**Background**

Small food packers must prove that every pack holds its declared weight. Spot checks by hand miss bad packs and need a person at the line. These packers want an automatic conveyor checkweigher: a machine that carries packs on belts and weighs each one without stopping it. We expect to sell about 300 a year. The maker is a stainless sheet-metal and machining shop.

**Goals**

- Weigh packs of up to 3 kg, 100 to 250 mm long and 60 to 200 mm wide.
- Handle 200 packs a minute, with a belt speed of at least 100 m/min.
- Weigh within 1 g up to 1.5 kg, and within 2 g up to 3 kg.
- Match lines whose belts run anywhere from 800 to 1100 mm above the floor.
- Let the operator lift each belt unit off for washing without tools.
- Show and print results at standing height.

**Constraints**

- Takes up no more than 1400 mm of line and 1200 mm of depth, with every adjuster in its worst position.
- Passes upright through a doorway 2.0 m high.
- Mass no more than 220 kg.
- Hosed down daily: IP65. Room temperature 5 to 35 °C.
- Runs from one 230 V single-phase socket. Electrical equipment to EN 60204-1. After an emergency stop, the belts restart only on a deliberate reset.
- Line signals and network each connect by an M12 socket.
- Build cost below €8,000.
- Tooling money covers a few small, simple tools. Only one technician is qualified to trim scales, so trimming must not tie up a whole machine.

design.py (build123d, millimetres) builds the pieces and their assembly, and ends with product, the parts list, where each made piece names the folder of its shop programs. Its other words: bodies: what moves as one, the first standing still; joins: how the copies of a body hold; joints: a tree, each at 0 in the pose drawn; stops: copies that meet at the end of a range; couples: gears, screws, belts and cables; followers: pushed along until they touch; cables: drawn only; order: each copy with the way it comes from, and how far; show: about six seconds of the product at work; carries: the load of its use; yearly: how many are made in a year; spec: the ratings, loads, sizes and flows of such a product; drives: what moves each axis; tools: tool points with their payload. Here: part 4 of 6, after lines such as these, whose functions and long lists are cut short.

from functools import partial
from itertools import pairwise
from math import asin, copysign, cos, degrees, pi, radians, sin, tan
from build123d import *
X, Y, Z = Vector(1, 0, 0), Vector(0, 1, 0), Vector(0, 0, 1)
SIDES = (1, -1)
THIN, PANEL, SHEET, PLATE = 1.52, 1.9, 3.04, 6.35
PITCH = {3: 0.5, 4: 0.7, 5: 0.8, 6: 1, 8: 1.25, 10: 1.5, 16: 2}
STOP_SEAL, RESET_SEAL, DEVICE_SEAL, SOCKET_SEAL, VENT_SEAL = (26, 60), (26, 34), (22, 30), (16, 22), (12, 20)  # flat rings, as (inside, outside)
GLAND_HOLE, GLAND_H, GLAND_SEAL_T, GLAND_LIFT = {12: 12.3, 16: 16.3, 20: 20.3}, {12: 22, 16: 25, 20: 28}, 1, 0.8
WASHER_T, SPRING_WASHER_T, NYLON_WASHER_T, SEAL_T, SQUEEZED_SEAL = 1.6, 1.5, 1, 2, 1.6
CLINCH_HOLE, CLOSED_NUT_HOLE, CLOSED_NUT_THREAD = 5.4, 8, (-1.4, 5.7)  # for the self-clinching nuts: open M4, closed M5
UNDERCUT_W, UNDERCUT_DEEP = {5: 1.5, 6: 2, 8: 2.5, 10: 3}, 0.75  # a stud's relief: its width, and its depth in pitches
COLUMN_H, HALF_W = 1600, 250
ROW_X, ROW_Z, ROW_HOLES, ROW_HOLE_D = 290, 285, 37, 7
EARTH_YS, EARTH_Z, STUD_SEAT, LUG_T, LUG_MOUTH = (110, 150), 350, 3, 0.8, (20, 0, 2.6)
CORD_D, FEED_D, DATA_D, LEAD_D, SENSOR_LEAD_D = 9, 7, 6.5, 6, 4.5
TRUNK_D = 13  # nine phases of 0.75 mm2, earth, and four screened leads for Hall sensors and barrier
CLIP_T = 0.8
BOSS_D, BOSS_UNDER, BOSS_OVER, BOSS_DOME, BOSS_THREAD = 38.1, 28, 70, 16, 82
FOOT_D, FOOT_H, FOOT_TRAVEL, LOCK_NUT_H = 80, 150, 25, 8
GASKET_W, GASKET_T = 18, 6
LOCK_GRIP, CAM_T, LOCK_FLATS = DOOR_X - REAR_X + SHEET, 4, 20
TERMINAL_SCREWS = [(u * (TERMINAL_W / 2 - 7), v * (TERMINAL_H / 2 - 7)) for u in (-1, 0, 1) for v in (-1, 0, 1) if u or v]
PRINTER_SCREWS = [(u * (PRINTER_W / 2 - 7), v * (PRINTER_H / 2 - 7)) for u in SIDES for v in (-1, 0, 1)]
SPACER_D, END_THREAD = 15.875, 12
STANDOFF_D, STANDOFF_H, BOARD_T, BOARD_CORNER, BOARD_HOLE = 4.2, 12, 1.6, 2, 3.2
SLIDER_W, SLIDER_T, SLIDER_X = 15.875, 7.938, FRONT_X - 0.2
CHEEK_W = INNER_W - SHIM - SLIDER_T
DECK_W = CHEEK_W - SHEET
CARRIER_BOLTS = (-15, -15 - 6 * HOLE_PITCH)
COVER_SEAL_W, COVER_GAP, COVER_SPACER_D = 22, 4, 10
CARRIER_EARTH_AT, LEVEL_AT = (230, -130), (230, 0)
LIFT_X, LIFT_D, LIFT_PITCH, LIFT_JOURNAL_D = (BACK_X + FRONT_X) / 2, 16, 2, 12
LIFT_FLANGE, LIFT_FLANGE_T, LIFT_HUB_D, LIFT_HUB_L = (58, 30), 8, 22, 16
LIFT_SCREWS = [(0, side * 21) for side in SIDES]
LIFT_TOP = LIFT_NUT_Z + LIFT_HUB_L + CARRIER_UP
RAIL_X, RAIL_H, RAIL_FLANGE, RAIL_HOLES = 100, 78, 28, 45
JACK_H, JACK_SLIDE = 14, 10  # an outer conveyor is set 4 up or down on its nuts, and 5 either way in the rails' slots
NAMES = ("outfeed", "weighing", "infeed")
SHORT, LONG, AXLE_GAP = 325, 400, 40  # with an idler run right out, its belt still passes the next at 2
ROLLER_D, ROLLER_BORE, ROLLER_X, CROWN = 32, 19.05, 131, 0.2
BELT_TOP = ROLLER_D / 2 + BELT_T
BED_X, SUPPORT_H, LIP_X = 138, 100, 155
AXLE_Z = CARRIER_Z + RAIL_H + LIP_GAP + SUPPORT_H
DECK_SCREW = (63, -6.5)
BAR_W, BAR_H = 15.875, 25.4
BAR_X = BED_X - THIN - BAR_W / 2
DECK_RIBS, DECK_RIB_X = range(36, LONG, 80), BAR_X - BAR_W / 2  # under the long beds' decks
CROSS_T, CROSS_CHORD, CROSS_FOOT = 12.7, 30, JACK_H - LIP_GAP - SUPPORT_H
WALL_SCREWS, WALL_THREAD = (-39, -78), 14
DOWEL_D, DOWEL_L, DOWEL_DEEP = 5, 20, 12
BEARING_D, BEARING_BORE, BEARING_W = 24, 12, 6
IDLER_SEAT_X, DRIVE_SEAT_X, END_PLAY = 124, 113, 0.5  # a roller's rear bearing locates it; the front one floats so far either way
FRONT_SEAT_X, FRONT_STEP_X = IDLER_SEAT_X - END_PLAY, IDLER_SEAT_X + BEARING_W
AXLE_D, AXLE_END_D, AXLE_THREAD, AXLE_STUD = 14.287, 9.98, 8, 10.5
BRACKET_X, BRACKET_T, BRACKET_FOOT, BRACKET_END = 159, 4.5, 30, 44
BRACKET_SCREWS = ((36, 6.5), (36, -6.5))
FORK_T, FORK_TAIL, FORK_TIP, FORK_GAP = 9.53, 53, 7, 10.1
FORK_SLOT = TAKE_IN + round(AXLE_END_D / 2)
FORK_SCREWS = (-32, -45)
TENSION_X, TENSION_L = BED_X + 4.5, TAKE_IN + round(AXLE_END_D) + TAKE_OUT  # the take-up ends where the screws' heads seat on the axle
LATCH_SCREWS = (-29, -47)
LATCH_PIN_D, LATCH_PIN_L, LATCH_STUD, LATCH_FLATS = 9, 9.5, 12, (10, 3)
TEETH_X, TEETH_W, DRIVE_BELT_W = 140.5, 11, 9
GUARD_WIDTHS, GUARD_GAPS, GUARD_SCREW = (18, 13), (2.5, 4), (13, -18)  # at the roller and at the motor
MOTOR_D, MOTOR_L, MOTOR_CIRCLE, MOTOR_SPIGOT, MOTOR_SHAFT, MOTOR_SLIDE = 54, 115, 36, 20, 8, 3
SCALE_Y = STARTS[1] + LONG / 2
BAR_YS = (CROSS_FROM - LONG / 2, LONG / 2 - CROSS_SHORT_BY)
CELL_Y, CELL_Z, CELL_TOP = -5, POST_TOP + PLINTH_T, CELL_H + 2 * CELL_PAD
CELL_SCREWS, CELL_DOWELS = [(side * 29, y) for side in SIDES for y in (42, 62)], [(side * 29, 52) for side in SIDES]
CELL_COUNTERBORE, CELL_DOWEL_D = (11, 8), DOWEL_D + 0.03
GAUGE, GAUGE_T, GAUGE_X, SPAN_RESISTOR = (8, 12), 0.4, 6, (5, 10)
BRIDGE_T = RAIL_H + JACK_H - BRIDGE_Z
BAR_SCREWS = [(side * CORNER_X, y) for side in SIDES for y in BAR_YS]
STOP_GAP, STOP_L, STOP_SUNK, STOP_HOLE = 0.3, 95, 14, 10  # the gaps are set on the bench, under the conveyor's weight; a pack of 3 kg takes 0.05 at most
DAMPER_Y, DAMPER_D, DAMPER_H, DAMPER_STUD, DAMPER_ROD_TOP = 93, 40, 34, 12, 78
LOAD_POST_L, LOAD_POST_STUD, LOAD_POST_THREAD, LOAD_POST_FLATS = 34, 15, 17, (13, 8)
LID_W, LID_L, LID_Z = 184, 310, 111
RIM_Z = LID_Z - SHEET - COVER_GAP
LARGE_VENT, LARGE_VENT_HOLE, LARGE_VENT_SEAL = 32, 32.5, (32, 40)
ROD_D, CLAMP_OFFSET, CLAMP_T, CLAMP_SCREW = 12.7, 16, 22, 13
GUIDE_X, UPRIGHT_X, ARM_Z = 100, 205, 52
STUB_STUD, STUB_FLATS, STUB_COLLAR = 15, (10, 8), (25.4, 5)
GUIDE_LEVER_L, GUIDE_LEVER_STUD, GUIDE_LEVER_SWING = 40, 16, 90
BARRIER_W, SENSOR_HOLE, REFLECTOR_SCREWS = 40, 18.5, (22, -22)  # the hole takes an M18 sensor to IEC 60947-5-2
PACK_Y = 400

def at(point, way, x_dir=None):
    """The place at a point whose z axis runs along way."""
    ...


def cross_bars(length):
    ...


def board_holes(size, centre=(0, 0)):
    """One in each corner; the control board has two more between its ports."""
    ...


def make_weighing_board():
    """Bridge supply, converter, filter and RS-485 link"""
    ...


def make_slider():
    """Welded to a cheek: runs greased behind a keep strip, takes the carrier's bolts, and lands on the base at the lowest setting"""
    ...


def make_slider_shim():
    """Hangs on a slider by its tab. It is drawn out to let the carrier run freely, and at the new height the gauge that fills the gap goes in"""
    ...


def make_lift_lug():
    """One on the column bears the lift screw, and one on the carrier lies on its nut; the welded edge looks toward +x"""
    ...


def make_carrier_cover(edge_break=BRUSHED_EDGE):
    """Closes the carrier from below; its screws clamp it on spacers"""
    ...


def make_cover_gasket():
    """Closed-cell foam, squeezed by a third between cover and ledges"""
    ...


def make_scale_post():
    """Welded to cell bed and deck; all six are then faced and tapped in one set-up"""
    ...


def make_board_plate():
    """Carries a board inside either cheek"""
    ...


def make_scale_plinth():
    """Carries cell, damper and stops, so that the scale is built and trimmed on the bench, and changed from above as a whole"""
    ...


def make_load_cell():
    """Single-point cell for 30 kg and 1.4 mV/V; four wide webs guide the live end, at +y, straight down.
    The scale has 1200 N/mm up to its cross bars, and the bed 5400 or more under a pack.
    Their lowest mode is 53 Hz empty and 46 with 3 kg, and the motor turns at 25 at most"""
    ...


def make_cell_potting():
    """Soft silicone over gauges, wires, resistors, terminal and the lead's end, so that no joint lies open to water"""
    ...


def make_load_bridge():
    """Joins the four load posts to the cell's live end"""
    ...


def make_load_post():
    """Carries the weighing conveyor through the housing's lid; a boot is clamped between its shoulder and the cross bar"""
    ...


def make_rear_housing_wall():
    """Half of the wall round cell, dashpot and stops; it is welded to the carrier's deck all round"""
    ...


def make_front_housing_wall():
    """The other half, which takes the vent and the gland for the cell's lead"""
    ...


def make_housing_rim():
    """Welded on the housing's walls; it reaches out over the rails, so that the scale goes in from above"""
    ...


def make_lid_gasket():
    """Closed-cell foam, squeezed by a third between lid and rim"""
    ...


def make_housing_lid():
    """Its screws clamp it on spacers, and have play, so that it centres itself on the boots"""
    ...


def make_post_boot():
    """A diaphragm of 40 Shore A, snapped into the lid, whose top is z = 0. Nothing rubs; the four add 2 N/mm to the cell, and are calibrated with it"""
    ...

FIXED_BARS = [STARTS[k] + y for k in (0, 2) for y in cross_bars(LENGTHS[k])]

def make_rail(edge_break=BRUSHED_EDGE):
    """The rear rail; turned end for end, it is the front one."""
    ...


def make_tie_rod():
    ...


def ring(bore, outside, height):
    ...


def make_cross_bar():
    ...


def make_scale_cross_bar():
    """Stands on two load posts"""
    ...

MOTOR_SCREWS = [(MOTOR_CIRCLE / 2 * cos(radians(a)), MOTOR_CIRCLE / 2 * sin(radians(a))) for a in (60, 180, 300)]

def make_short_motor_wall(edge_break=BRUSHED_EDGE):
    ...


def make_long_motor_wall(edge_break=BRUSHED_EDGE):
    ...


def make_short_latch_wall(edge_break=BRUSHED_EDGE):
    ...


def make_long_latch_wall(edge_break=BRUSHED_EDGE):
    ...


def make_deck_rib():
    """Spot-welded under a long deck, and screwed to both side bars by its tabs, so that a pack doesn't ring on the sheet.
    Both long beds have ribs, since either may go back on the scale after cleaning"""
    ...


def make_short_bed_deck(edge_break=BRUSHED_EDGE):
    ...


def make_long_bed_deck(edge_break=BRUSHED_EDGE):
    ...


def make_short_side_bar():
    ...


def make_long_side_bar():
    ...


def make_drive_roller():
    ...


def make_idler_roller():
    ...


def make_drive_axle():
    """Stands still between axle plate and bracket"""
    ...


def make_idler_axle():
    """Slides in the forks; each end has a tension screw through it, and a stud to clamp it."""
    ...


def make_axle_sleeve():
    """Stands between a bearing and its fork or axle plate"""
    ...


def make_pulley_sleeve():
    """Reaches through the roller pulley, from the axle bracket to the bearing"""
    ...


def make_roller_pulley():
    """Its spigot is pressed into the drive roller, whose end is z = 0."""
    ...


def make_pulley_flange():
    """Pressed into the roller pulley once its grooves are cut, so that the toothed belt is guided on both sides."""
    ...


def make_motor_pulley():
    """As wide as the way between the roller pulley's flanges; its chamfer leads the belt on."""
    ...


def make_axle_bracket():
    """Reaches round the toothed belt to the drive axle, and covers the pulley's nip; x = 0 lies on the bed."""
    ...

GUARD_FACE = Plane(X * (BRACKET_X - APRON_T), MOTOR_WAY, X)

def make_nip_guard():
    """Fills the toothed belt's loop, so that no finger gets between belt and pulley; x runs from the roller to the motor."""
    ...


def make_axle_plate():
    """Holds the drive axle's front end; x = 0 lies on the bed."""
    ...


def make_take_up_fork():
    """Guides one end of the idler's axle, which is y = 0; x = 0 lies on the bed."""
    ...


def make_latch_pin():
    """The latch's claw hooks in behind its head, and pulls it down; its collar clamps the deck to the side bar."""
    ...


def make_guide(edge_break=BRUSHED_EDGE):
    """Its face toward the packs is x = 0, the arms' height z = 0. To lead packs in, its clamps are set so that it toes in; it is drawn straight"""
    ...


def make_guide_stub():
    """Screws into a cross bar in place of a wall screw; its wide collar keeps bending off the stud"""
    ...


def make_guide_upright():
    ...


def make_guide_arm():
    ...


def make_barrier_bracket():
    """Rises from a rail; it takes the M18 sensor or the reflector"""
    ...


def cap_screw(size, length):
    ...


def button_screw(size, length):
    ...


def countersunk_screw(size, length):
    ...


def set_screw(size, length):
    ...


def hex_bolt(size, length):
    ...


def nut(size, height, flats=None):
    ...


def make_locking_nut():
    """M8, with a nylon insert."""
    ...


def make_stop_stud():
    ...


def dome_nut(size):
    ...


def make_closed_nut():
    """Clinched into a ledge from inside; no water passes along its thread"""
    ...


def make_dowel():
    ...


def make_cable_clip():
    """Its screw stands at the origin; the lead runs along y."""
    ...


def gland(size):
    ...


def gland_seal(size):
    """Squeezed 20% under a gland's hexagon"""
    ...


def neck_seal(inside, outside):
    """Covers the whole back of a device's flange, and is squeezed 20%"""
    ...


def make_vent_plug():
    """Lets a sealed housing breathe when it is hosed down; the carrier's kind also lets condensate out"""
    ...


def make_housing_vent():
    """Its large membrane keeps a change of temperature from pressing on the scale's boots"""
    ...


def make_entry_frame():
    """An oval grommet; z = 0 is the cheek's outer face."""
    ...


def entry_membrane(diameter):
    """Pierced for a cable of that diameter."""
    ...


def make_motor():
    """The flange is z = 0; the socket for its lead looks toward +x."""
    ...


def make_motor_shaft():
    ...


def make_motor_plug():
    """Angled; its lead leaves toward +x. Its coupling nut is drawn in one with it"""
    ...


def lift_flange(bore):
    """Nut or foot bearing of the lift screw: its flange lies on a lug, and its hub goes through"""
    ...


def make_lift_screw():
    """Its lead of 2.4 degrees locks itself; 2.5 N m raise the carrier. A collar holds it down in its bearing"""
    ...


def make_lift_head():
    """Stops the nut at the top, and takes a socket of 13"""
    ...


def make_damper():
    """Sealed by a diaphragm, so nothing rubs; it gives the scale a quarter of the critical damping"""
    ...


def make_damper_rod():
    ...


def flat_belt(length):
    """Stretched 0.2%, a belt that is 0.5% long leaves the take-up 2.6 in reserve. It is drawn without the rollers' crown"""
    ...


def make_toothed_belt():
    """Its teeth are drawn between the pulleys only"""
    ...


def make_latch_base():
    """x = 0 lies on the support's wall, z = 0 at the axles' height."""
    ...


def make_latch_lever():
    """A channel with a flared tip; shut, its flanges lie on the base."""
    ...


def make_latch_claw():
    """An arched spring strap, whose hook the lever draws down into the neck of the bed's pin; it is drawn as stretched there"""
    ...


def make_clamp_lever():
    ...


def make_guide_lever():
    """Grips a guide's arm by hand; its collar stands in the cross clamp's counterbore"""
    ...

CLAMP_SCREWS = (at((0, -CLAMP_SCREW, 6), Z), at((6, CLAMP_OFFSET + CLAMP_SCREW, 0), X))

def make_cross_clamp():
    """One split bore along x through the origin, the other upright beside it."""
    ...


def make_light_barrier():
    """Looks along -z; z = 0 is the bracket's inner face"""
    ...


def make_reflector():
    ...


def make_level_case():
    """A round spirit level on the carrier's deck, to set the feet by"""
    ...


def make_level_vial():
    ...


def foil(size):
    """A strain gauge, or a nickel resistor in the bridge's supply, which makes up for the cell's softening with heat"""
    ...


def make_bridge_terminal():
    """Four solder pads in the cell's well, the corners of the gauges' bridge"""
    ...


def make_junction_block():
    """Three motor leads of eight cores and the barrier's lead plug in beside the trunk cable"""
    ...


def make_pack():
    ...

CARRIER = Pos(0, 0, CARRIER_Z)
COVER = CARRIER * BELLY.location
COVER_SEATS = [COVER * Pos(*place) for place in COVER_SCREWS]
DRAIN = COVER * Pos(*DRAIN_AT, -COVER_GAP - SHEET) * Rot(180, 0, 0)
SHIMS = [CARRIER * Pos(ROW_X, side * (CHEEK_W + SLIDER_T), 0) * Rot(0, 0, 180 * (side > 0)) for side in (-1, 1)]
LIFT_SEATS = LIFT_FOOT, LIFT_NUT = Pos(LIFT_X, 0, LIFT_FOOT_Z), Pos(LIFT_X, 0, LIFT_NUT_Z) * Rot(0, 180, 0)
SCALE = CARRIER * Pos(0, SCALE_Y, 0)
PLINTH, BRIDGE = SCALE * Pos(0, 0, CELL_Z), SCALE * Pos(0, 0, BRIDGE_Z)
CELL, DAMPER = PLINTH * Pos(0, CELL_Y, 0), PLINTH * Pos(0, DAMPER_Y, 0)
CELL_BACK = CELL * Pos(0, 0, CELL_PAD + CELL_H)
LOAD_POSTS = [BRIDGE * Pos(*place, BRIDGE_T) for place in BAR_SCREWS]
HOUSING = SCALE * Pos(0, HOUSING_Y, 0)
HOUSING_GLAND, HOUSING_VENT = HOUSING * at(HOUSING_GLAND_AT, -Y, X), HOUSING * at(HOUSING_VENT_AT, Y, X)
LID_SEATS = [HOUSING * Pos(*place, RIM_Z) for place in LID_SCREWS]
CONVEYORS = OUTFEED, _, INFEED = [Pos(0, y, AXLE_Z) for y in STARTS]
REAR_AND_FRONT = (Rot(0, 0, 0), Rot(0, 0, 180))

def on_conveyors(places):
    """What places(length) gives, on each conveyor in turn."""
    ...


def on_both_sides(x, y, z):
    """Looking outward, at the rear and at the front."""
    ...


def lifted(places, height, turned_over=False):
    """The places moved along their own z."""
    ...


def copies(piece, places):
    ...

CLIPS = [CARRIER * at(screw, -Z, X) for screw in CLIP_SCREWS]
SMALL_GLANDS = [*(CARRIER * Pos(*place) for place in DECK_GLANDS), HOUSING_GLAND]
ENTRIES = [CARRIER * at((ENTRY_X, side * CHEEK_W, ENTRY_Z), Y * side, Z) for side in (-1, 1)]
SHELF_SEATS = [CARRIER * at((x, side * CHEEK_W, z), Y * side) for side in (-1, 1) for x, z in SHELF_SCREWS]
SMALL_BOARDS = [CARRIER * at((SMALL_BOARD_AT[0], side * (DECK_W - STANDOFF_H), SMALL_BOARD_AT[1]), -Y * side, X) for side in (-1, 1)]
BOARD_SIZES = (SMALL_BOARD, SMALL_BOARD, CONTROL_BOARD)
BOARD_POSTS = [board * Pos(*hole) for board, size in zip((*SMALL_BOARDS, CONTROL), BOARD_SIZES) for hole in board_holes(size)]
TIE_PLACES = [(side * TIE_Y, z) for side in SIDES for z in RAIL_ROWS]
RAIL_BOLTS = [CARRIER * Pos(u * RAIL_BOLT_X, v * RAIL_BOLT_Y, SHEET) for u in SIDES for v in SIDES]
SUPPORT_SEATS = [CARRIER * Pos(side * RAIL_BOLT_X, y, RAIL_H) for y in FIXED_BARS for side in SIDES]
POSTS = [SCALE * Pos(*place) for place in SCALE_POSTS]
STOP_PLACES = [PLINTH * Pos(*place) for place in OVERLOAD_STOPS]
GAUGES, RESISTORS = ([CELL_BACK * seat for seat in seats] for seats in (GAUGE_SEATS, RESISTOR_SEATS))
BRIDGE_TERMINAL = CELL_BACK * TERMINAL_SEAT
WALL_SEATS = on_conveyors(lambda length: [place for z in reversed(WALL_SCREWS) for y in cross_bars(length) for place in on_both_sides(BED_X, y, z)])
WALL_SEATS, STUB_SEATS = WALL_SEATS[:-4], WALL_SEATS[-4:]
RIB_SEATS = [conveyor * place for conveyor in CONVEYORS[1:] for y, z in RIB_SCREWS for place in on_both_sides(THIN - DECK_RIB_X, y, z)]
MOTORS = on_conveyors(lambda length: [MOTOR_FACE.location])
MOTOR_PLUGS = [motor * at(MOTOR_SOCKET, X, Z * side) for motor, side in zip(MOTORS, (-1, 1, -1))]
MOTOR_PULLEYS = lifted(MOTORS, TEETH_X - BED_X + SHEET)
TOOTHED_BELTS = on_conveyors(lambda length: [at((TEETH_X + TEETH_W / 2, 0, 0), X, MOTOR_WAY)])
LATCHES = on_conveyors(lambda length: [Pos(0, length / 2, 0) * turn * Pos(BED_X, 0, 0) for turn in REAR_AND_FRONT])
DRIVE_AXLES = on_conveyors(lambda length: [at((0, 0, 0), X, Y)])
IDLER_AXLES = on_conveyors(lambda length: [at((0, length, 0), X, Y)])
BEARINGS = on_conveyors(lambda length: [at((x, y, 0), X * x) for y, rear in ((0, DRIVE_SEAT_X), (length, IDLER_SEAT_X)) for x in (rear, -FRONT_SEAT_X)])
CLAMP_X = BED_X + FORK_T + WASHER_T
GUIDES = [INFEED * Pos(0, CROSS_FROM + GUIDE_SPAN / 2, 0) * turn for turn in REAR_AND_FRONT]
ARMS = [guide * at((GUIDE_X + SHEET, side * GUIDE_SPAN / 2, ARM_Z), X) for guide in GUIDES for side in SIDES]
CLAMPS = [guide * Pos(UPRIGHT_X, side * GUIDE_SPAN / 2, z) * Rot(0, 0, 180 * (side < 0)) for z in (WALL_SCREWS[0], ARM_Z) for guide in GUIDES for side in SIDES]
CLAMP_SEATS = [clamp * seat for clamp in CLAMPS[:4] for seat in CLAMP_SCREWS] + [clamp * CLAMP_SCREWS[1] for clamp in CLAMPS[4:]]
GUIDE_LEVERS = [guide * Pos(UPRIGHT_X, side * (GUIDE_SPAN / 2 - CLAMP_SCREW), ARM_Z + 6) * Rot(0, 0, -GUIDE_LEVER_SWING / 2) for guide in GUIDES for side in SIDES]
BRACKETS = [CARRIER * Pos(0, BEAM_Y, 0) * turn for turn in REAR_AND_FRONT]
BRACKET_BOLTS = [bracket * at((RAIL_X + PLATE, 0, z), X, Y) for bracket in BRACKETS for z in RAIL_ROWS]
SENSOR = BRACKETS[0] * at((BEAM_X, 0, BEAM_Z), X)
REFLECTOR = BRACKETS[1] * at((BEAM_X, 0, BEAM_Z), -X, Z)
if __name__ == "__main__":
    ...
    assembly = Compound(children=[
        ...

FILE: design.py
        *copies(make_scale_post(), POSTS),  # Scale post
        *copies(make_slider(), [CARRIER * Pos(0, side * (CHEEK_W + SLIDER_T / 2), 0) for side in (-1, 1)]),  # Slider
        *copies(make_slider_shim(), SHIMS),  # Slider shim
        *copies(button_screw(6, 12), [CARRIER * at((ROW_X, side * HALF_W, z), Y * side) for side in (-1, 1) for z in CARRIER_BOLTS]),  # Carrier bolt
        *copies(make_lift_lug(), LIFT_SEATS),  # Lift lug
        LIFT_FOOT * lift_flange(LIFT_JOURNAL_D),  # Lift bearing-1
        LIFT_FOOT * make_lift_screw(),  # Lift screw-1
        Pos(LIFT_X, 0, LIFT_TOP) * make_lift_head(),  # Lift head-1
        LIFT_NUT * lift_flange(LIFT_D),  # Lift nut-1
        *copies(cap_screw(5, 16), [seat * Pos(*screw, LIFT_FLANGE_T) for seat in LIFT_SEATS for screw in LIFT_SCREWS]),  # Flange screw
        COVER * make_cover_gasket(),  # Cover gasket-1
        *copies(make_closed_nut(), lifted(COVER_SEATS, SHEET)),  # Cover nut
        *copies(ring(5.3, COVER_SPACER_D, COVER_GAP), lifted(COVER_SEATS, -COVER_GAP)),  # Cover spacer
        COVER * Pos(0, 0, -COVER_GAP) * make_carrier_cover(),  # Carrier cover-1
        *copies(button_screw(5, 14), lifted(COVER_SEATS, -COVER_GAP - SHEET, True)),  # Cover screw
        DRAIN * make_vent_plug(),  # Drain plug-1
        DRAIN * neck_seal(*VENT_SEAL),  # Drain seal-1
        *copies(nut(12, 4, 15), lifted([DRAIN], -SHEET, True)),  # Drain nut
        *copies(make_entry_frame(), ENTRIES),  # Entry grommet
        ENTRIES[0] * entry_membrane(DATA_D),  # Data membrane-1
        ENTRIES[1] * entry_membrane(TRUNK_D),  # Trunk membrane-1
        *copies(make_cable_clip(), CLIPS),  # Cable clip
        *copies(button_screw(4, 8), lifted(CLIPS, 2 * CLIP_T)),  # Clip screw
        *copies(make_board_plate(), [CARRIER * Pos(0, side * (DECK_W - PLATE / 2), 0) for side in (-1, 1)]),  # Board plate
        *copies(ring(5.3, 10, NYLON_WASHER_T), SHELF_SEATS),  # Board plate washer
        *copies(button_screw(5, 10), lifted(SHELF_SEATS, NYLON_WASHER_T)),  # Board plate screw
        SMALL_BOARDS[0] * make_weighing_board(),  # Weighing board-1
        SMALL_BOARDS[1] * make_junction_block(),  # Junction block-1
        *copies(ring(3, STANDOFF_D, STANDOFF_H), lifted(BOARD_POSTS, -STANDOFF_H)),  # Standoff
        *copies(cap_screw(3, 8), lifted(BOARD_POSTS, BOARD_T)),  # Board screw
        *copies(gland(12), lifted(SMALL_GLANDS, GLAND_LIFT)),  # Small gland
        *copies(gland_seal(12), lifted(SMALL_GLANDS, GLAND_LIFT - GLAND_SEAL_T)),  # Small gland seal
        *copies(nut(12, 4, 15), lifted(SMALL_GLANDS[:-1], -SHEET, True) + lifted([HOUSING_GLAND], -THIN, True)),  # Small gland nut
        CARRIER * Pos(*LEVEL_AT) * make_level_case(),  # Level case-1
        CARRIER * Pos(*LEVEL_AT) * make_level_vial(),  # Level vial-1

        PLINTH * make_scale_plinth(),  # Scale plinth-1
        *copies(cap_screw(8, 30), lifted(POSTS, CELL_Z)),  # Plinth screw
        CELL * make_load_cell(),  # Load cell-1
        *copies(foil(GAUGE), GAUGES),  # Strain gauge
        *copies(foil(SPAN_RESISTOR), RESISTORS),  # Span resistor
        BRIDGE_TERMINAL * make_bridge_terminal(),  # Bridge terminal-1
        CELL_BACK * make_cell_potting(),  # Cell potting-1
        *copies(make_dowel(), [CELL * Pos(x, -y, -DOWEL_DEEP) for x, y in CELL_DOWELS]),  # Plinth dowel
        *copies(cap_screw(6, 50), [CELL_BACK * Pos(x, -y, -CELL_COUNTERBORE[1]) for x, y in CELL_SCREWS]),  # Cell screw
        BRIDGE * make_load_bridge(),  # Load bridge-1
        *copies(make_dowel(), [CELL * at((x, y, CELL_TOP + DOWEL_DEEP), -Z) for x, y in CELL_DOWELS]),  # Bridge dowel
        *copies(cap_screw(6, 30), [CELL * Pos(x, y, CELL_TOP + BRIDGE_T) for x, y in CELL_SCREWS]),  # Bridge screw
        *copies(make_load_post(), LOAD_POSTS),  # Load post
        *copies(hex_bolt(6, 45), lifted(LOAD_POSTS, LOAD_POST_L + CROSS_CHORD)),  # Cross bar screw
        *copies(make_stop_stud(), lifted(STOP_PLACES, STOP_L - STOP_SUNK)),  # Stop stud
        *copies(nut(8, 6.8), STOP_PLACES),  # Stop nut
        *copies(make_locking_nut(), lifted(STOP_PLACES, CELL_TOP - STOP_GAP, True)),  # Overload stop
        *copies(make_locking_nut(), lifted(STOP_PLACES, CELL_TOP + BRIDGE_T + STOP_GAP)),  # Upper stop
        DAMPER * make_damper(),  # Damper-1
        DAMPER * at((0, 0, DAMPER_H / 2), -Z) * make_damper_rod(),  # Damper rod-1
        *copies(nut(6, 5.2), lifted([DAMPER], CELL_TOP, True) + lifted([DAMPER], CELL_TOP + BRIDGE_T)),  # Damper nut

        HOUSING * make_rear_housing_wall(),  # Rear housing wall-1
        HOUSING * make_front_housing_wall(),  # Front housing wall-1
        HOUSING * Pos(0, 0, RIM_Z) * make_housing_rim(),  # Housing rim-1
        HOUSING * Pos(0, 0, RIM_Z + GASKET_T) * make_lid_gasket(),  # Lid gasket-1

        HOUSING * Pos(0, 0, LID_Z) * make_housing_lid(),  # Housing lid-1
        *copies(make_closed_nut(), lifted(LID_SEATS, -SHEET, True)),  # Lid nut
        *copies(ring(5.3, COVER_SPACER_D, COVER_GAP), LID_SEATS),  # Lid spacer
        *copies(button_screw(5, 14), lifted(LID_SEATS, COVER_GAP + SHEET)),  # Lid screw
        *copies(make_post_boot(), [SCALE * Pos(*place, LID_Z) for place in BAR_SCREWS]),  # Post boot
        HOUSING_VENT * make_housing_vent(),  # Housing vent-1
        HOUSING_VENT * neck_seal(*LARGE_VENT_SEAL),  # Housing vent seal-1
        *copies(nut(LARGE_VENT, 5, 36), lifted([HOUSING_VENT], -THIN, True)),  # Housing vent nut

        *copies(make_rail(), [CARRIER * turn for turn in REAR_AND_FRONT]),  # Rail
        *copies(hex_bolt(6, 12), RAIL_BOLTS),  # Rail bolt
        *copies(nut(6, 5.2), lifted(RAIL_BOLTS, -2 * SHEET, True)),  # Rail nut
        *copies(make_tie_rod(), [CARRIER * at((SHEET - RAIL_X, y, z), X) for y, z in TIE_PLACES]),  # Tie rod
        *copies(button_screw(6, 12), [CARRIER * place for y, z in TIE_PLACES for place in on_both_sides(RAIL_X, y, z)]),  # Tie screw
        *copies(hex_bolt(6, 60), lifted(SUPPORT_SEATS, JACK_H + CROSS_CHORD)),  # Support screw
        *copies(nut(6, 3), lifted(SUPPORT_SEATS, JACK_H, True)),  # Support lock nut
        *copies(nut(6, 5.2), lifted(SUPPORT_SEATS, WASHER_T)),  # Levelling nut
        *copies(ring(6.4, 12, WASHER_T), SUPPORT_SEATS + lifted(SUPPORT_SEATS, -SHEET, True)),  # Support washer
        *copies(nut(6, 5.2), lifted(SUPPORT_SEATS, -SHEET - WASHER_T, True)),  # Support nut

        *copies(make_cross_bar(), [Pos(0, y, AXLE_Z) for y in FIXED_BARS]),  # Cross bar
        *copies(make_scale_cross_bar(), [Pos(0, SCALE_Y + y, AXLE_Z) for y in BAR_YS]),  # Scale cross bar
        *copies(make_dowel(), on_conveyors(lambda length: [Pos(side * BAR_X, y, -BAR_H / 2 - DOWEL_DEEP) for y in cross_bars(length) for side in SIDES])),  # Dowel
        OUTFEED * make_short_motor_wall(),  # Short motor wall-1
        OUTFEED * make_short_latch_wall(),  # Short latch wall-1
        *copies(make_long_motor_wall(), CONVEYORS[1:]),  # Long motor wall
        *copies(make_long_latch_wall(), CONVEYORS[1:]),  # Long latch wall
        *copies(ring(6.4, 18, WASHER_T), WALL_SEATS),  # Wall washer
        *copies(button_screw(6, 16), lifted(WALL_SEATS, WASHER_T)),  # Wall screw
        *copies(make_latch_base(), LATCHES),  # Latch base
        *copies(make_latch_lever(), LATCHES),  # Latch lever
        *copies(make_latch_claw(), LATCHES),  # Latch claw
        *copies(button_screw(4, 8), [latch * at((-SHEET, 0, z), -X) for latch in LATCHES for z in LATCH_SCREWS]),  # Latch screw
        *copies(make_motor(), MOTORS),  # Motor
        *copies(make_motor_shaft(), MOTORS),  # Motor shaft
        *copies(make_motor_plug(), MOTOR_PLUGS),  # Motor plug
        *copies(button_screw(4, 10), [motor * Pos(u, v, SHEET) for motor in MOTORS for u, v in MOTOR_SCREWS]),  # Motor screw
        *copies(make_motor_pulley(), MOTOR_PULLEYS),  # Motor pulley
        *copies(set_screw(3, 4), [pulley * at((MOTOR_SHAFT / 2 + 3.5, 0, TEETH_W / 2), X) for pulley in MOTOR_PULLEYS]),  # Pulley screw
        *copies(make_toothed_belt(), TOOTHED_BELTS),  # Toothed belt

        OUTFEED * make_short_bed_deck(),  # Short bed deck-1
        *copies(make_long_bed_deck(), CONVEYORS[1:]),  # Long bed deck
        *copies(make_deck_rib(), [conveyor * Pos(0, y, 0) for conveyor in CONVEYORS[1:] for y in DECK_RIBS]),  # Deck rib
        *copies(button_screw(4, 10), RIB_SEATS),  # Rib screw
        *copies(make_short_side_bar(), [OUTFEED * Pos(side * BAR_X, 0, 0) for side in SIDES]),  # Short side bar
        *copies(make_long_side_bar(), [conveyor * Pos(side * BAR_X, 0, 0) for conveyor in CONVEYORS[1:] for side in SIDES]),  # Long side bar
        *copies(make_latch_pin(), on_conveyors(lambda length: on_both_sides(BED_X, length / 2, 0))),  # Latch pin
        *copies(button_screw(4, 8), on_conveyors(lambda length: on_both_sides(BED_X, *DECK_SCREW))),  # Deck screw
        *copies(make_axle_bracket(), on_conveyors(lambda length: [Pos(BED_X, 0, 0)])),  # Axle bracket
        *copies(make_nip_guard(), on_conveyors(lambda length: [GUARD_FACE.location])),  # Nip guard
        *copies(countersunk_screw(3, 12), on_conveyors(lambda length: [at((BRACKET_X, *GUARD_SCREW), X)])),  # Guard screw
        *copies(make_axle_plate(), on_conveyors(lambda length: [Rot(0, 180, 0) * Pos(BED_X, 0, 0)])),  # Axle plate
        *copies(countersunk_screw(4, 30), on_conveyors(lambda length: [at((BRACKET_X, y, z), X) for y, z in BRACKET_SCREWS])),  # Bracket screw
        *copies(countersunk_screw(4, 16), on_conveyors(lambda length: [at((-BED_X - BRACKET_T, y, z), -X) for y, z in BRACKET_SCREWS])),  # Axle plate screw
        *copies(button_screw(5, 12), on_conveyors(lambda length: [at((BRACKET_X, 0, 0), X), at((-BED_X - BRACKET_T, 0, 0), -X)])),  # Axle screw
        *copies(make_drive_axle(), DRIVE_AXLES),  # Drive axle
        *copies(make_drive_roller(), DRIVE_AXLES),  # Drive roller
        *copies(make_roller_pulley(), lifted(DRIVE_AXLES, ROLLER_X)),  # Roller pulley
        *copies(make_pulley_flange(), lifted(DRIVE_AXLES, TEETH_X + TEETH_W)),  # Pulley flange
        *copies(make_idler_axle(), IDLER_AXLES),  # Idler axle
        *copies(make_idler_roller(), IDLER_AXLES),  # Idler roller
        *copies(ring(BEARING_BORE, 15.8, BEARING_W), BEARINGS),  # Bearing inner ring
        *copies(ring(15.9, BEARING_D, BEARING_W), BEARINGS),  # Bearing outer ring
        *copies(make_axle_sleeve(), on_conveyors(lambda length: [*on_both_sides(FRONT_STEP_X, length, 0), at((-FRONT_STEP_X, 0, 0), -X)])),  # Axle sleeve
        *copies(make_pulley_sleeve(), lifted(DRIVE_AXLES, DRIVE_SEAT_X + BEARING_W)),  # Pulley sleeve
        *copies(make_take_up_fork(), on_conveyors(lambda length: [Rot(0, angle, 0) * Pos(BED_X, length, 0) for angle in (0, 180)])),  # Take-up fork
        *copies(countersunk_screw(5, 25), on_conveyors(lambda length: [p for y in FORK_SCREWS for p in on_both_sides(BED_X + FORK_T, length + y, 0)])),  # Fork screw
        *copies(hex_bolt(4, TENSION_L), on_conveyors(lambda length: [at((side * TENSION_X, length + TENSION_L - FORK_SLOT, 0), Y, Z) for side in SIDES])),  # Tension screw
        *copies(ring(8.4, 16, WASHER_T), on_conveyors(lambda length: on_both_sides(BED_X + FORK_T, length, 0))),  # Axle washer
        *copies(dome_nut(AXLE_THREAD), lifted(IDLER_AXLES, CLAMP_X)),  # Dome nut
        *copies(make_clamp_lever(), on_conveyors(lambda length: [at((-CLAMP_X, length, 0), -X, Y.rotate(Axis.X, -30))])),  # Clamp lever
        DRIVE_AXLES[0] * flat_belt(SHORT),  # Short belt-1
        *copies(flat_belt(LONG), DRIVE_AXLES[1:]),  # Long belt

        *copies(make_guide_stub(), STUB_SEATS),  # Guide stub
        *copies(make_cross_clamp(), CLAMPS),  # Cross clamp
        *copies(cap_screw(5, 16), CLAMP_SEATS),  # Clamp screw
        *copies(make_guide_lever(), GUIDE_LEVERS),  # Guide lever
        *copies(make_guide_upright(), [clamp * Pos(0, CLAMP_OFFSET, -CLAMP_T / 2 - 2) for clamp in CLAMPS[:4]]),  # Guide upright
        *copies(make_guide_arm(), ARMS),  # Guide arm
        *copies(make_guide(), [guide * Pos(GUIDE_X, 0, ARM_Z) for guide in GUIDES]),  # Guide
        *copies(countersunk_screw(4, 12), lifted(ARMS, -SHEET, True)),  # Guide screw
        *copies(make_barrier_bracket(), BRACKETS),  # Barrier bracket
        *copies(hex_bolt(6, 16), BRACKET_BOLTS),  # Barrier bolt
        *copies(nut(6, 5.2), lifted(BRACKET_BOLTS, -PLATE - SHEET, True)),  # Barrier nut
        SENSOR * make_light_barrier(),  # Light barrier-1
        *copies(nut(18, 4, 24), [SENSOR * Pos(0, 0, z) for z in (PLATE, -4)]),  # Sensor nut
        REFLECTOR * make_reflector(),  # Reflector-1
        *copies(button_screw(4, 12), [REFLECTOR * Pos(u, 0, 7) for u in REFLECTOR_SCREWS]),  # Reflector screw
        Pos(0, PACK_Y, AXLE_Z + BELT_TOP) * make_pack(),  # Pack-1
    ])


# ---------------------------------------------------------------- pieces

STAINLESS, ALUMINIUM, CELL_ALLOY, ACETAL = "stainless steel 304", "aluminium 6061-T6", "aluminium 7075-T6", "acetal (POM)"


def made(names, material, finish=None, **more):
    return {name: {"folder": name.lower().replace(" ", "_").replace("-", "_"), "material": material, "finish": finish or material, **more} for name in names}


def standard(names, size):
    return {name: {"bought": size, "material": STAINLESS, "finish": "stainless steel"} for name in names}


def unit(name, finish, material, grams, *threads, **more):
    return {"bought": name, "finish": finish, "material": material, "grams": grams, **({"threads": list(threads)} if threads else {}), **more}


def thread(male, size, start, end, pitch=None):
    """Runs between two points, or between two heights on the z axis."""
    start, end = (point if isinstance(point, tuple) else (0, 0, point) for point in (start, end))
    return {"male": male, "d": size, "pitch": pitch or PITCH[size], "from": start, "to": end}


def tapped(size, places, z_from, z_to):
    return [thread(False, size, (u, v, z_from), (u, v, z_to)) for u, v in places]


LOCK = "quarter-turn lock M22, square key 8, IP65"
MAIN_SWITCH = "lockable rotary main switch, 2-pole, 230 V 20 A, IP65"
EMERGENCY_STOP = "latching emergency stop button 22 mm, 2 break contacts, 24 V, IP65"
RESET_BUTTON = "blue push button 22 mm, spring return, 1 make contact, 24 V, IP65"
PANEL_SOCKET = "panel socket M12, 4-pole, 24 V, IP67"
ETHERNET_SOCKET = "Ethernet panel socket M12, D-coded, IP67"
USB_SOCKET = "USB panel socket 22 mm with screw cap, IP67"
VENT_PLUG = "membrane vent plug M12 x 1.5 with nut, IP68"
SCALE_VENT = "membrane vent plug M32 x 1.5 with nut, 16 l/min at 12 mbar, IP68"
DRAIN_PLUG = "breather drain plug M12 x 1.5 with nut, IP66"
THICK_GRIP, LARGE_GRIP, SMALL_GRIP = (f"two-part cord grip for a cable of {diameter}" for diameter in (TRUNK_D, CORD_D, DATA_D))
TOUCH_TERMINAL = "touch terminal 12.1 inch, 24 V 25 W, IP65 front"
STRIP_PRINTER = "thermal strip printer with sealed and latched flap, 24 V 20 W, IP65 front"
MOTOR = "brushless motor 54 x 115 with Hall sensors and M12 hybrid plug, 24 V 70 W, 0.32 N m at 2100 rpm, IP65"
LIFT = "self-locking lead screw Tr16 x 2, greased, with bronze flange nut, foot bearing and hexagon head"
DASHPOT = "sealed silicone oil dashpot 40 x 34, 2 N s/mm, stroke 2"
LATCH = "spring claw toggle latch 95 x 24"
LEVEL = "round spirit level 25 x 10, self-adhesive"
ENTRY = "oval membrane grommet 60 x 34"
BARRIER = "retro-reflective light barrier M18 with nuts, 24 V 1 W"
MAINS_FILTER = "mains filter 230 V 6 A, with DIN rail clip"
POWER_SUPPLY = "power supply 230 V to 24 V 15 A, with DIN rail clip"
FLAT_BELT = "endless polyurethane conveyor belt, white, 225 x 1"
WALL_THREADS = [thread(False, 6, (side * (BED_X - SHEET), 0, z), (side * (BED_X - SHEET - WALL_THREAD), 0, z)) for side in SIDES for z in WALL_SCREWS]

PIECES = {
    **made(["Floor", "Base rib", "Front wall", "Base deck", "Switch side wall", "Far side wall", "Rear wall", "Door collar", "Keep strip", "Plate post", "Door",
            "Carrier deck", "Near cheek", "Far cheek", "Slider", "Slider shim", "Lift lug", "Carrier cover", "Board plate", "Rail", "Tie rod", "Pulley sleeve",
            "Short motor wall", "Long motor wall", "Short latch wall", "Long latch wall", "Short bed deck", "Long bed deck", "Drive axle", "Idler axle",
            "Axle sleeve", "Take-up fork", "Guide", "Guide upright", "Guide arm", "Barrier bracket", "Door peg", "Grip tab", "Column rib",
            "Cell bed", "Scale post"], STAINLESS, "stainless steel"),
    **made(["Foot boss"], STAINLESS, "stainless steel", threads=[thread(False, 16, -BOSS_UNDER, BOSS_THREAD - BOSS_UNDER)]),
    **made(["Latch pin"], STAINLESS, "stainless steel", threads=[thread(True, 5, -UNDERCUT_W[5], -LATCH_STUD)]),
    **made(["Guide stub"], STAINLESS, "stainless steel", threads=[thread(True, 6, -UNDERCUT_W[6], -STUB_STUD)]),
    **made(["Load cell"], CELL_ALLOY, "aluminium"),
    **made(["Scale plinth", "Axle bracket", "Axle plate", "Motor pulley"], ALUMINIUM, "aluminium"),
    **made(["Load bridge"], ALUMINIUM, "aluminium", threads=tapped(6, BAR_SCREWS, 0, BRIDGE_T)),
    **made(["Cross bar"], ALUMINIUM, "aluminium", threads=WALL_THREADS),
    **made(["Short side bar"], ALUMINIUM, "aluminium", threads=[thread(False, 5, (-BAR_W / 2, SHORT / 2, 0), (BAR_W / 2, SHORT / 2, 0))]),
    **made(["Long side bar"], ALUMINIUM, "aluminium", threads=[thread(False, 5, (-BAR_W / 2, LONG / 2, 0), (BAR_W / 2, LONG / 2, 0))]),
    **made(["Drive roller", "Idler roller", "Roller pulley", "Pulley flange"], ALUMINIUM, "black anodised aluminium"),
    **made(["Nip guard"], ACETAL, "black plastic"),
    **made(["Mounting plate"], "galvanised steel DX51D", "zinc steel"),
    **made(["Door gasket", "Cover gasket"], "foam", "black rubber"),
    **made(["Control board", "Weighing board"], "FR4", "green plastic"),
    **made(["Cell potting", "Post boot"], "silicone", "white plastic"),
    **made(["Rear housing wall", "Front housing wall", "Housing rim", "Housing lid", "Deck rib"], STAINLESS, "stainless steel"),
    **made(["Lid gasket"], "foam", "black rubber"),
    **made(["Load post"], STAINLESS, "stainless steel", threads=[thread(True, 6, -UNDERCUT_W[6], -LOAD_POST_STUD)]),
    **made(["Scale cross bar"], ALUMINIUM, "aluminium", threads=WALL_THREADS),

    # The screws and nuts of cams, scale, rails and conveyors have a thread-locking patch, which their names leave out
    **standard(["Earth nut", "Damper nut", "Rail nut", "Levelling nut", "Support nut", "Barrier nut"], "ISO4032 M6"),
    **standard(["Stop nut"], "ISO4032 M8"),
    **standard(["Overload stop", "Upper stop"], "ISO7040 M8"),
    **standard(["Stop stud"], "ROD M8x95"),
    **standard(["Support washer"], "ISO7089 M6"),
    **standard(["Axle washer"], "ISO7089 M8"),
    **standard(["Foot lock nut"], "ISO4035 M16"),
    **standard(["Support lock nut"], "ISO4035 M6"),
    **standard(["Dome nut"], "DIN1587 M8"),
    **standard(["Plate nut"], "CLINCH M4"),
    **standard(["Standoff"], "STANDOFF M3x12"),
    **standard(["Board screw"], "ISO4762 M3x8"),
    **standard(["Bezel screw"], "ISO4762 M4x10"),
    **standard(["Grip screw"], "ISO4762 M4x35"),
    **standard(["Clamp screw", "Flange screw"], "ISO4762 M5x16"),
    **standard(["Plate screw"], "ISO4762 M6x12"),
    **standard(["Bridge screw"], "ISO4762 M6x30"),
    **standard(["Cell screw"], "ISO4762 M6x50"),
    **standard(["Plinth screw"], "ISO4762 M8x30"),
    **standard(["Hat rail screw", "Duct screw"], "ISO7380 M4x6"),
    **standard(["Latch screw", "Clip screw", "Deck screw"], "ISO7380 M4x8"),
    **standard(["Motor screw", "Rib screw"], "ISO7380 M4x10"),
    **standard(["Reflector screw"], "ISO7380 M4x12"),
    **standard(["Cam screw", "Board plate screw"], "ISO7380 M5x10"),
    **standard(["Axle screw"], "ISO7380 M5x12"),
    **standard(["Cover screw", "Lid screw"], "ISO7380 M5x14"),
    **standard(["Carrier bolt", "Tie screw"], "ISO7380 M6x12"),
    **standard(["Wall screw"], "ISO7380 M6x16"),
    **standard(["Guard screw"], "ISO10642 M3x12"),
    **standard(["Guide screw"], "ISO10642 M4x12"),
    **standard(["Axle plate screw"], "ISO10642 M4x16"),
    **standard(["Bracket screw"], "ISO10642 M4x30"),
    **standard(["Fork screw"], "ISO10642 M5x25"),
    **standard(["Tension screw"], "ISO4017 M4x20"),
    **standard(["Rail bolt"], "ISO4017 M6x12"),
    **standard(["Barrier bolt"], "ISO4017 M6x16"),
    **standard(["Cross bar screw"], "ISO4017 M6x45"),
    **standard(["Support screw"], "ISO4017 M6x60"),
    **standard(["Pulley screw"], "ISO4026 M3x4"),
    **standard(["Dowel", "Plinth dowel", "Bridge dowel"], "ISO2338 5x20"),
    **standard(["Large gland"], "GLAND M16"),
    **standard(["Small gland"], "GLAND M12"),
    "Bearing inner ring": {"bought": "BEARING 6901"},  # the stainless kind with two seals
    "Bearing outer ring": {"bought": "BEARING 6901"},
    "Wall washer": unit("large washer ISO 7093 for M6", "stainless steel", STAINLESS, 3),
    "Earth washer": unit("conical spring washer DIN 6796 for M6", "stainless steel", STAINLESS, 1.4),  # drawn as tightened flat
    "Board plate washer": {"bought": "NYLON M5"},  # seals its screw's hole
    **dict.fromkeys(["Cover spacer", "Lid spacer"], unit("spacer sleeve 5.3 x 10 x 4", "stainless steel", STAINLESS, 1.8)),
    **dict.fromkeys(["Cover nut", "Lid nut"], unit("closed self-clinching nut M5, hardened for stainless sheet", "stainless steel", "stainless steel 420", 2.5,
                                                   thread(False, 5, *CLOSED_NUT_THREAD))),

    "Foot": unit("levelling foot M16 x 150, pad 80", "polished stainless steel", STAINLESS, 550, thread(True, 16, 40, FOOT_H)),
    "Earth stud": unit("earth weld stud M6 x 16", "stainless steel", STAINLESS, 7, thread(True, 6, STUD_SEAT, 16)),
    "Earth lug": unit("crimp ring lug M6 for 4 mm2", "copper", "copper", 2),
    "Lock housing": unit(LOCK, "black plastic", "PA6-GF30", 12, thread(True, 22, 0, -18, 1.5)),
    "Lock seal": unit(LOCK, "black rubber", "rubber EPDM", 0.6),
    "Lock O-ring": unit(LOCK, "black rubber", "rubber EPDM", 0.1),
    "Lock nut": unit(LOCK, "stainless steel", STAINLESS, 9, thread(False, 22, 0, 5, 1.5)),
    "Lock insert": unit(LOCK, "black paint", "zinc", 22, thread(False, 5, 0.2 - LOCK_GRIP - CAM_T, 12 - LOCK_GRIP - CAM_T)),
    "Lock cam": unit(LOCK, "stainless steel", STAINLESS, 22),
    "Switch plate": unit(MAIN_SWITCH, "#e6c619 plastic", "PA6 V0", 35, thread(True, 22, 0, -13, 1.5)),
    "Switch seal": unit(MAIN_SWITCH, "black rubber", "rubber EPDM", 4),
    "Switch O-ring": unit(MAIN_SWITCH, "black rubber", "rubber EPDM", 0.1),
    "Switch knob": unit(MAIN_SWITCH, "#a81c24 plastic", "PA6 V0", 25),
    "Switch body": unit(MAIN_SWITCH, "dark grey plastic", "PA6 V0", 120, thread(False, 22, 0, -12, 1.5)),
    "Stop collar": unit(EMERGENCY_STOP, "#e6c619 plastic", "PA6 V0", 20, thread(True, 22, 0, -13, 1.5)),
    "Stop seal": unit(EMERGENCY_STOP, "black rubber", "rubber EPDM", 4),
    "Stop O-ring": unit(EMERGENCY_STOP, "black rubber", "rubber EPDM", 0.1),
    "Stop button": unit(EMERGENCY_STOP, "#c01820 plastic", "PA6 V0", 15),
    "Stop contacts": unit(EMERGENCY_STOP, "dark grey plastic", "PA6 V0", 40, thread(False, 22, 0, -12, 1.5)),
    "Reset collar": unit(RESET_BUTTON, "black plastic", "PA6 V0", 10, thread(True, 22, 0, -13, 1.5)),
    "Reset seal": unit(RESET_BUTTON, "black rubber", "rubber EPDM", 0.8),
    "Reset O-ring": unit(RESET_BUTTON, "black rubber", "rubber EPDM", 0.1),
    "Reset button": unit(RESET_BUTTON, "blue plastic", "PA6 V0", 5),
    "Reset contacts": unit(RESET_BUTTON, "dark grey plastic", "PA6 V0", 30, thread(False, 22, 0, -12, 1.5)),
    "Signal socket": unit(PANEL_SOCKET, "stainless steel", STAINLESS, 25, thread(True, 16, 0, -10, 1.5), thread(False, 12, 14, 5, 1)),
    "Socket seal": unit(PANEL_SOCKET, "black rubber", "rubber EPDM", 0.2),
    "Network socket": unit(ETHERNET_SOCKET, "stainless steel", STAINLESS, 25, thread(True, 16, 0, -10, 1.5), thread(False, 12, 14, 5, 1)),
    "Network seal": unit(ETHERNET_SOCKET, "black rubber", "rubber EPDM", 0.2),
    "Socket cap": unit("sealing cap M12 x 1", "black plastic", "PA6", 2, thread(True, 12, 14, 7, 1)),
    "USB socket": unit(USB_SOCKET, "black plastic", "PA6 V0", 18, thread(True, 22, 0, -13, 1.5), thread(True, 24, 4, 10, 1.5)),
    "USB seal": unit(USB_SOCKET, "black rubber", "rubber EPDM", 0.4),
    "USB cap": unit(USB_SOCKET, "black plastic", "PA6 V0", 4, thread(False, 24, 4, 11, 1.5)),
    "USB nut": unit(USB_SOCKET, "black plastic", "PA6 V0", 2, thread(False, 22, 0, 5, 1.5)),
    "Vent plug": unit(VENT_PLUG, "stainless steel", STAINLESS, 16, thread(True, 12, 0, -10, 1.5)),
    "Vent seal": unit(VENT_PLUG, "black rubber", "rubber EPDM", 0.2),
    "Vent nut": unit(VENT_PLUG, "stainless steel", STAINLESS, 3, thread(False, 12, 0, 4, 1.5)),
    "Housing vent": unit(SCALE_VENT, "grey plastic", "PC", 24, thread(True, LARGE_VENT, 0, -10, 1.5)),
    "Housing vent seal": unit(SCALE_VENT, "black rubber", "rubber EPDM", 1),
    "Housing vent nut": unit(SCALE_VENT, "grey plastic", "PC", 2, thread(False, LARGE_VENT, 0, 5, 1.5)),
    "Drain plug": unit(DRAIN_PLUG, "stainless steel", STAINLESS, 16, thread(True, 12, 0, -10, 1.5)),
    "Drain seal": unit(DRAIN_PLUG, "black rubber", "rubber EPDM", 0.2),
    "Drain nut": unit(DRAIN_PLUG, "stainless steel", STAINLESS, 3, thread(False, 12, 0, 4, 1.5)),
    "Touch terminal": unit(TOUCH_TERMINAL, "dark grey paint", ALUMINIUM, 3200, *tapped(4, TERMINAL_SCREWS, -SQUEEZED_SEAL, 6.5)),
    "Screen": unit(TOUCH_TERMINAL, "#101820 plastic", "glass", 350),
    "Screen seal": unit(TOUCH_TERMINAL, "black rubber", "silicone", 14),
    "Terminal gasket": unit(TOUCH_TERMINAL, "black rubber", "foam", 8),
    "Printer gasket": unit(STRIP_PRINTER, "black rubber", "foam", 4),
    "Printer": unit(STRIP_PRINTER, "dark grey plastic", "PC-ABS V0", 750, *tapped(4, PRINTER_SCREWS, -SQUEEZED_SEAL, 6.5)),
    "Printer flap": unit(STRIP_PRINTER, "clear", "PC", 70),
    "Flap gasket": unit(STRIP_PRINTER, "black rubber", "foam", 1),
    "Flap latch": unit(STRIP_PRINTER, "black plastic", "PA6-GF30", 4),
    "Trunk gland": unit("cable gland M20 x 1.5 for cables of 10 to 14, IP68", "stainless steel", STAINLESS, 55, thread(True, 20, 0, -8, 1.5)),
    "Trunk gland nut": unit("gland lock nut M20 x 1.5", "stainless steel", STAINLESS, 6, thread(False, 20, 0, 4, 1.5)),
    "Trunk gland seal": unit("gland sealing washer M20", "black rubber", "rubber EPDM", 0.2),
    "Large gland nut": unit("gland lock nut M16 x 1.5", "stainless steel", STAINLESS, 4, thread(False, 16, 0, 4, 1.5)),
    "Small gland nut": unit("gland lock nut M12 x 1.5", "stainless steel", STAINLESS, 3, thread(False, 12, 0, 4, 1.5)),
    "Large gland seal": unit("gland sealing washer M16", "black rubber", "rubber EPDM", 0.1),
    "Small gland seal": unit("gland sealing washer M12", "black rubber", "rubber EPDM", 0.1),
    "Rib grommet": unit("push-in rubber grommet 7 x 12 for a wall of 3", "black rubber", "rubber EPDM", 1),
    "Entry grommet": unit(ENTRY, "black rubber", "rubber EPDM", 14),
    "Data membrane": unit(ENTRY, "white plastic", "silicone", 4),
    "Trunk membrane": unit(ENTRY, "white plastic", "silicone", 4),
    "Cord grip saddle": unit(LARGE_GRIP, "black plastic", "PA6", 9),
    "Cord grip cap": unit(LARGE_GRIP, "black plastic", "PA6", 3),
    "Trunk grip saddle": unit(THICK_GRIP, "black plastic", "PA6", 8),
    "Trunk grip cap": unit(THICK_GRIP, "black plastic", "PA6", 3),
    "Data grip saddle": unit(SMALL_GRIP, "black plastic", "PA6", 9),
    "Data grip cap": unit(SMALL_GRIP, "black plastic", "PA6", 3),
    "Cable clip": unit("P-clip for a cable of 6", "white plastic", "PA6", 0.5),
    "Mains plug": unit("moulded earthed mains plug 230 V 16 A", "black plastic", "PVC", 70),
    "Top-hat rail": unit("DIN rail 35 x 7.5, 250 long", "zinc steel", "galvanised steel DX51D", 90),
    "Row duct": unit("slotted wiring duct 30 x 50, 250 long", "grey plastic", "PVC", 60),
    "Row duct lid": unit("slotted wiring duct 30 x 50, 250 long", "grey plastic", "PVC", 20),
    "Riser duct": unit("slotted wiring duct 30 x 50, 760 long", "grey plastic", "PVC", 180),
    "Riser duct lid": unit("slotted wiring duct 30 x 50, 760 long", "grey plastic", "PVC", 60),
    "Breaker": unit("circuit breaker, 2-pole, 230 V 6 A, with DIN rail clip", "light grey plastic", "PA6 V0", 240),
    "Mains filter": unit(MAINS_FILTER, "aluminium", ALUMINIUM, 320),
    "Filter terminals": unit(MAINS_FILTER, "dark grey plastic", "PA6 V0", 15),
    "Power supply": unit(POWER_SUPPLY, "aluminium", ALUMINIUM, 1060),
    "Supply terminals": unit(POWER_SUPPLY, "dark grey plastic", "PA6 V0", 20),
    "Safety relay": unit("two-channel safety relay 24 V 2 W, monitored reset, with DIN rail clip", "yellow plastic", "PA6 V0", 200),
    "Contactor": unit("contactor 24 V 3 W coil, 20 A, 3 poles and a mirror contact, with DIN rail clip", "dark grey plastic", "PA6 V0", 330),
    "Fuse module": unit("fuse module 24 V, fuses 5 x 20 of 3 x 5 A, 4 A and 1 A, with DIN rail clip", "#d87820 plastic", "PA6 V0", 110),
    "Motor drive": unit("brushless speed controller 24 V 5 A, with DIN rail clip", "blue plastic", "PC-ABS V0", 300),
    "Terminal block": unit("terminal block 4 mm2, with DIN rail clip", "grey plastic", "PA6 V0", 10),
    "Earth block": unit("earth terminal block 4 mm2, with DIN rail clip", "#9ab520 plastic", "PA6 V0", 16),
    "End bracket": unit("end bracket for terminal blocks, with DIN rail clip", "dark grey plastic", "PA6 V0", 6),
    "Junction block": unit("terminal block module with plugs, 28-way, 24 V 8 A", "green plastic", "PA6 V0", 80),
    "Level case": unit(LEVEL, "black anodised aluminium", ALUMINIUM, 6),
    "Level vial": unit(LEVEL, "#c8e060 plastic", "acrylic", 3),
    "Strain gauge": unit("foil strain gauge 350 ohm, sealed", "#c8842a plastic", "polyimide", 0.1),
    "Span resistor": unit("bondable nickel foil resistor 20 ohm", "#c8842a plastic", "polyimide", 0.1),
    "Bridge terminal": unit("bondable solder terminal, 4 pads", "#c8842a plastic", "polyimide", 0.3),
    "Damper": unit(DASHPOT, "stainless steel", STAINLESS, 190, thread(True, 8, -UNDERCUT_W[8], -DAMPER_STUD)),
    "Damper rod": unit(DASHPOT, "stainless steel", STAINLESS, 14, thread(True, 6, -DAMPER_H / 2 - 4, DAMPER_H / 2 - DAMPER_ROD_TOP)),
    "Lift bearing": unit(LIFT, "stainless steel", STAINLESS, 115),
    "Lift screw": unit(LIFT, "stainless steel", STAINLESS, 580),
    "Lift head": unit(LIFT, "stainless steel", STAINLESS, 35),
    "Lift nut": unit(LIFT, "brass", "phosphor bronze", 115),
    "Motor": unit(MOTOR, "dark grey paint", ALUMINIUM, 780, *tapped(4, MOTOR_SCREWS, 0, -9)),
    "Motor shaft": unit(MOTOR, "stainless steel", STAINLESS, 270),
    "Motor plug": unit(MOTOR, "black plastic", "PA6 V0", 15),
    "Toothed belt": unit("toothed belt 210-5M-9", "black rubber", "rubber CR", 7),
    "Short belt": unit(FLAT_BELT + ", 747 long", "#f0f0e4 plastic", "rubber PU", 190),
    "Long belt": unit(FLAT_BELT + ", 897 long", "#f0f0e4 plastic", "rubber PU", 230),
    "Latch base": unit(LATCH, "stainless steel", STAINLESS, 25, *(thread(False, 4, (0, 0, z), (5, 0, z)) for z in LATCH_SCREWS)),
    "Latch lever": unit(LATCH, "polished stainless steel", STAINLESS, 22),
    "Latch claw": unit(LATCH, "polished stainless steel", STAINLESS, 16),
    "Clamp lever": unit("adjustable clamp lever 50, M8 female", "black plastic", "zinc", 48, thread(False, AXLE_THREAD, 0, END_THREAD)),
    "Guide lever": unit("adjustable clamp lever 40, M5 x 16 male, collar 8.5", "black plastic", "zinc", 22, thread(True, 5, 0, -GUIDE_LEVER_STUD)),
    "Cross clamp": unit("cross clamp for rods of 12.7", "black plastic", "PA6-GF30", 28,
                        *(thread(False, 5, *(tuple((seat * Pos(0, 0, z)).position) for z in (-6.75, -16))) for seat in CLAMP_SCREWS)),
    "Light barrier": unit(BARRIER, "stainless steel", STAINLESS, 50, thread(True, 18, -16, 30, 1)),
    "Sensor nut": unit(BARRIER, "stainless steel", STAINLESS, 7, thread(False, 18, 0, 4, 1)),
    "Reflector": unit("prism reflector 60 x 36", "#d84030 plastic", "acrylic", 16),
    "Pack": unit("food pack 150 x 110 x 50", "#c9a46a paint", "card", 500, prop=True),
}


# ---------------------------------------------------------------- bodies and joints


def some(name, *numbers):
    return [f"{name}-{number}" for number in numbers]


def share(name, count, k=0):
    """The k-th set of so many copies."""
    return some(name, *range(k * count + 1, (k + 1) * count + 1))


def sized(name, count, k):
    """Conveyor k's copies of a piece that comes short and long."""
    return share(f"Long {name}", count, k - 1) if k else share(f"Short {name}", count)


def joint(name, kind, on, place, span=None, **more):
    """Moves the body of its own name along or about the place's z axis."""
    axis = Plane(place)
    return {"name": name, "type": kind, "on": on, "moves": name, "at": axis.origin, "axis": axis.z_dir, **({"range": span} if span else {}), **more}


def wall_fasteners(name, k):
    return share(name, 8, k)[:4 if k == 2 else 8]


def board_fasteners(name, k):
    return [f"{name}-{4 * k + number}" for number, _ in enumerate(board_holes(BOARD_SIZES[k]), 1)]


def support_bars(k):
    return share("Scale cross bar", 2) if NAMES[k] == "weighing" else share("Cross bar", 2, k // 2)
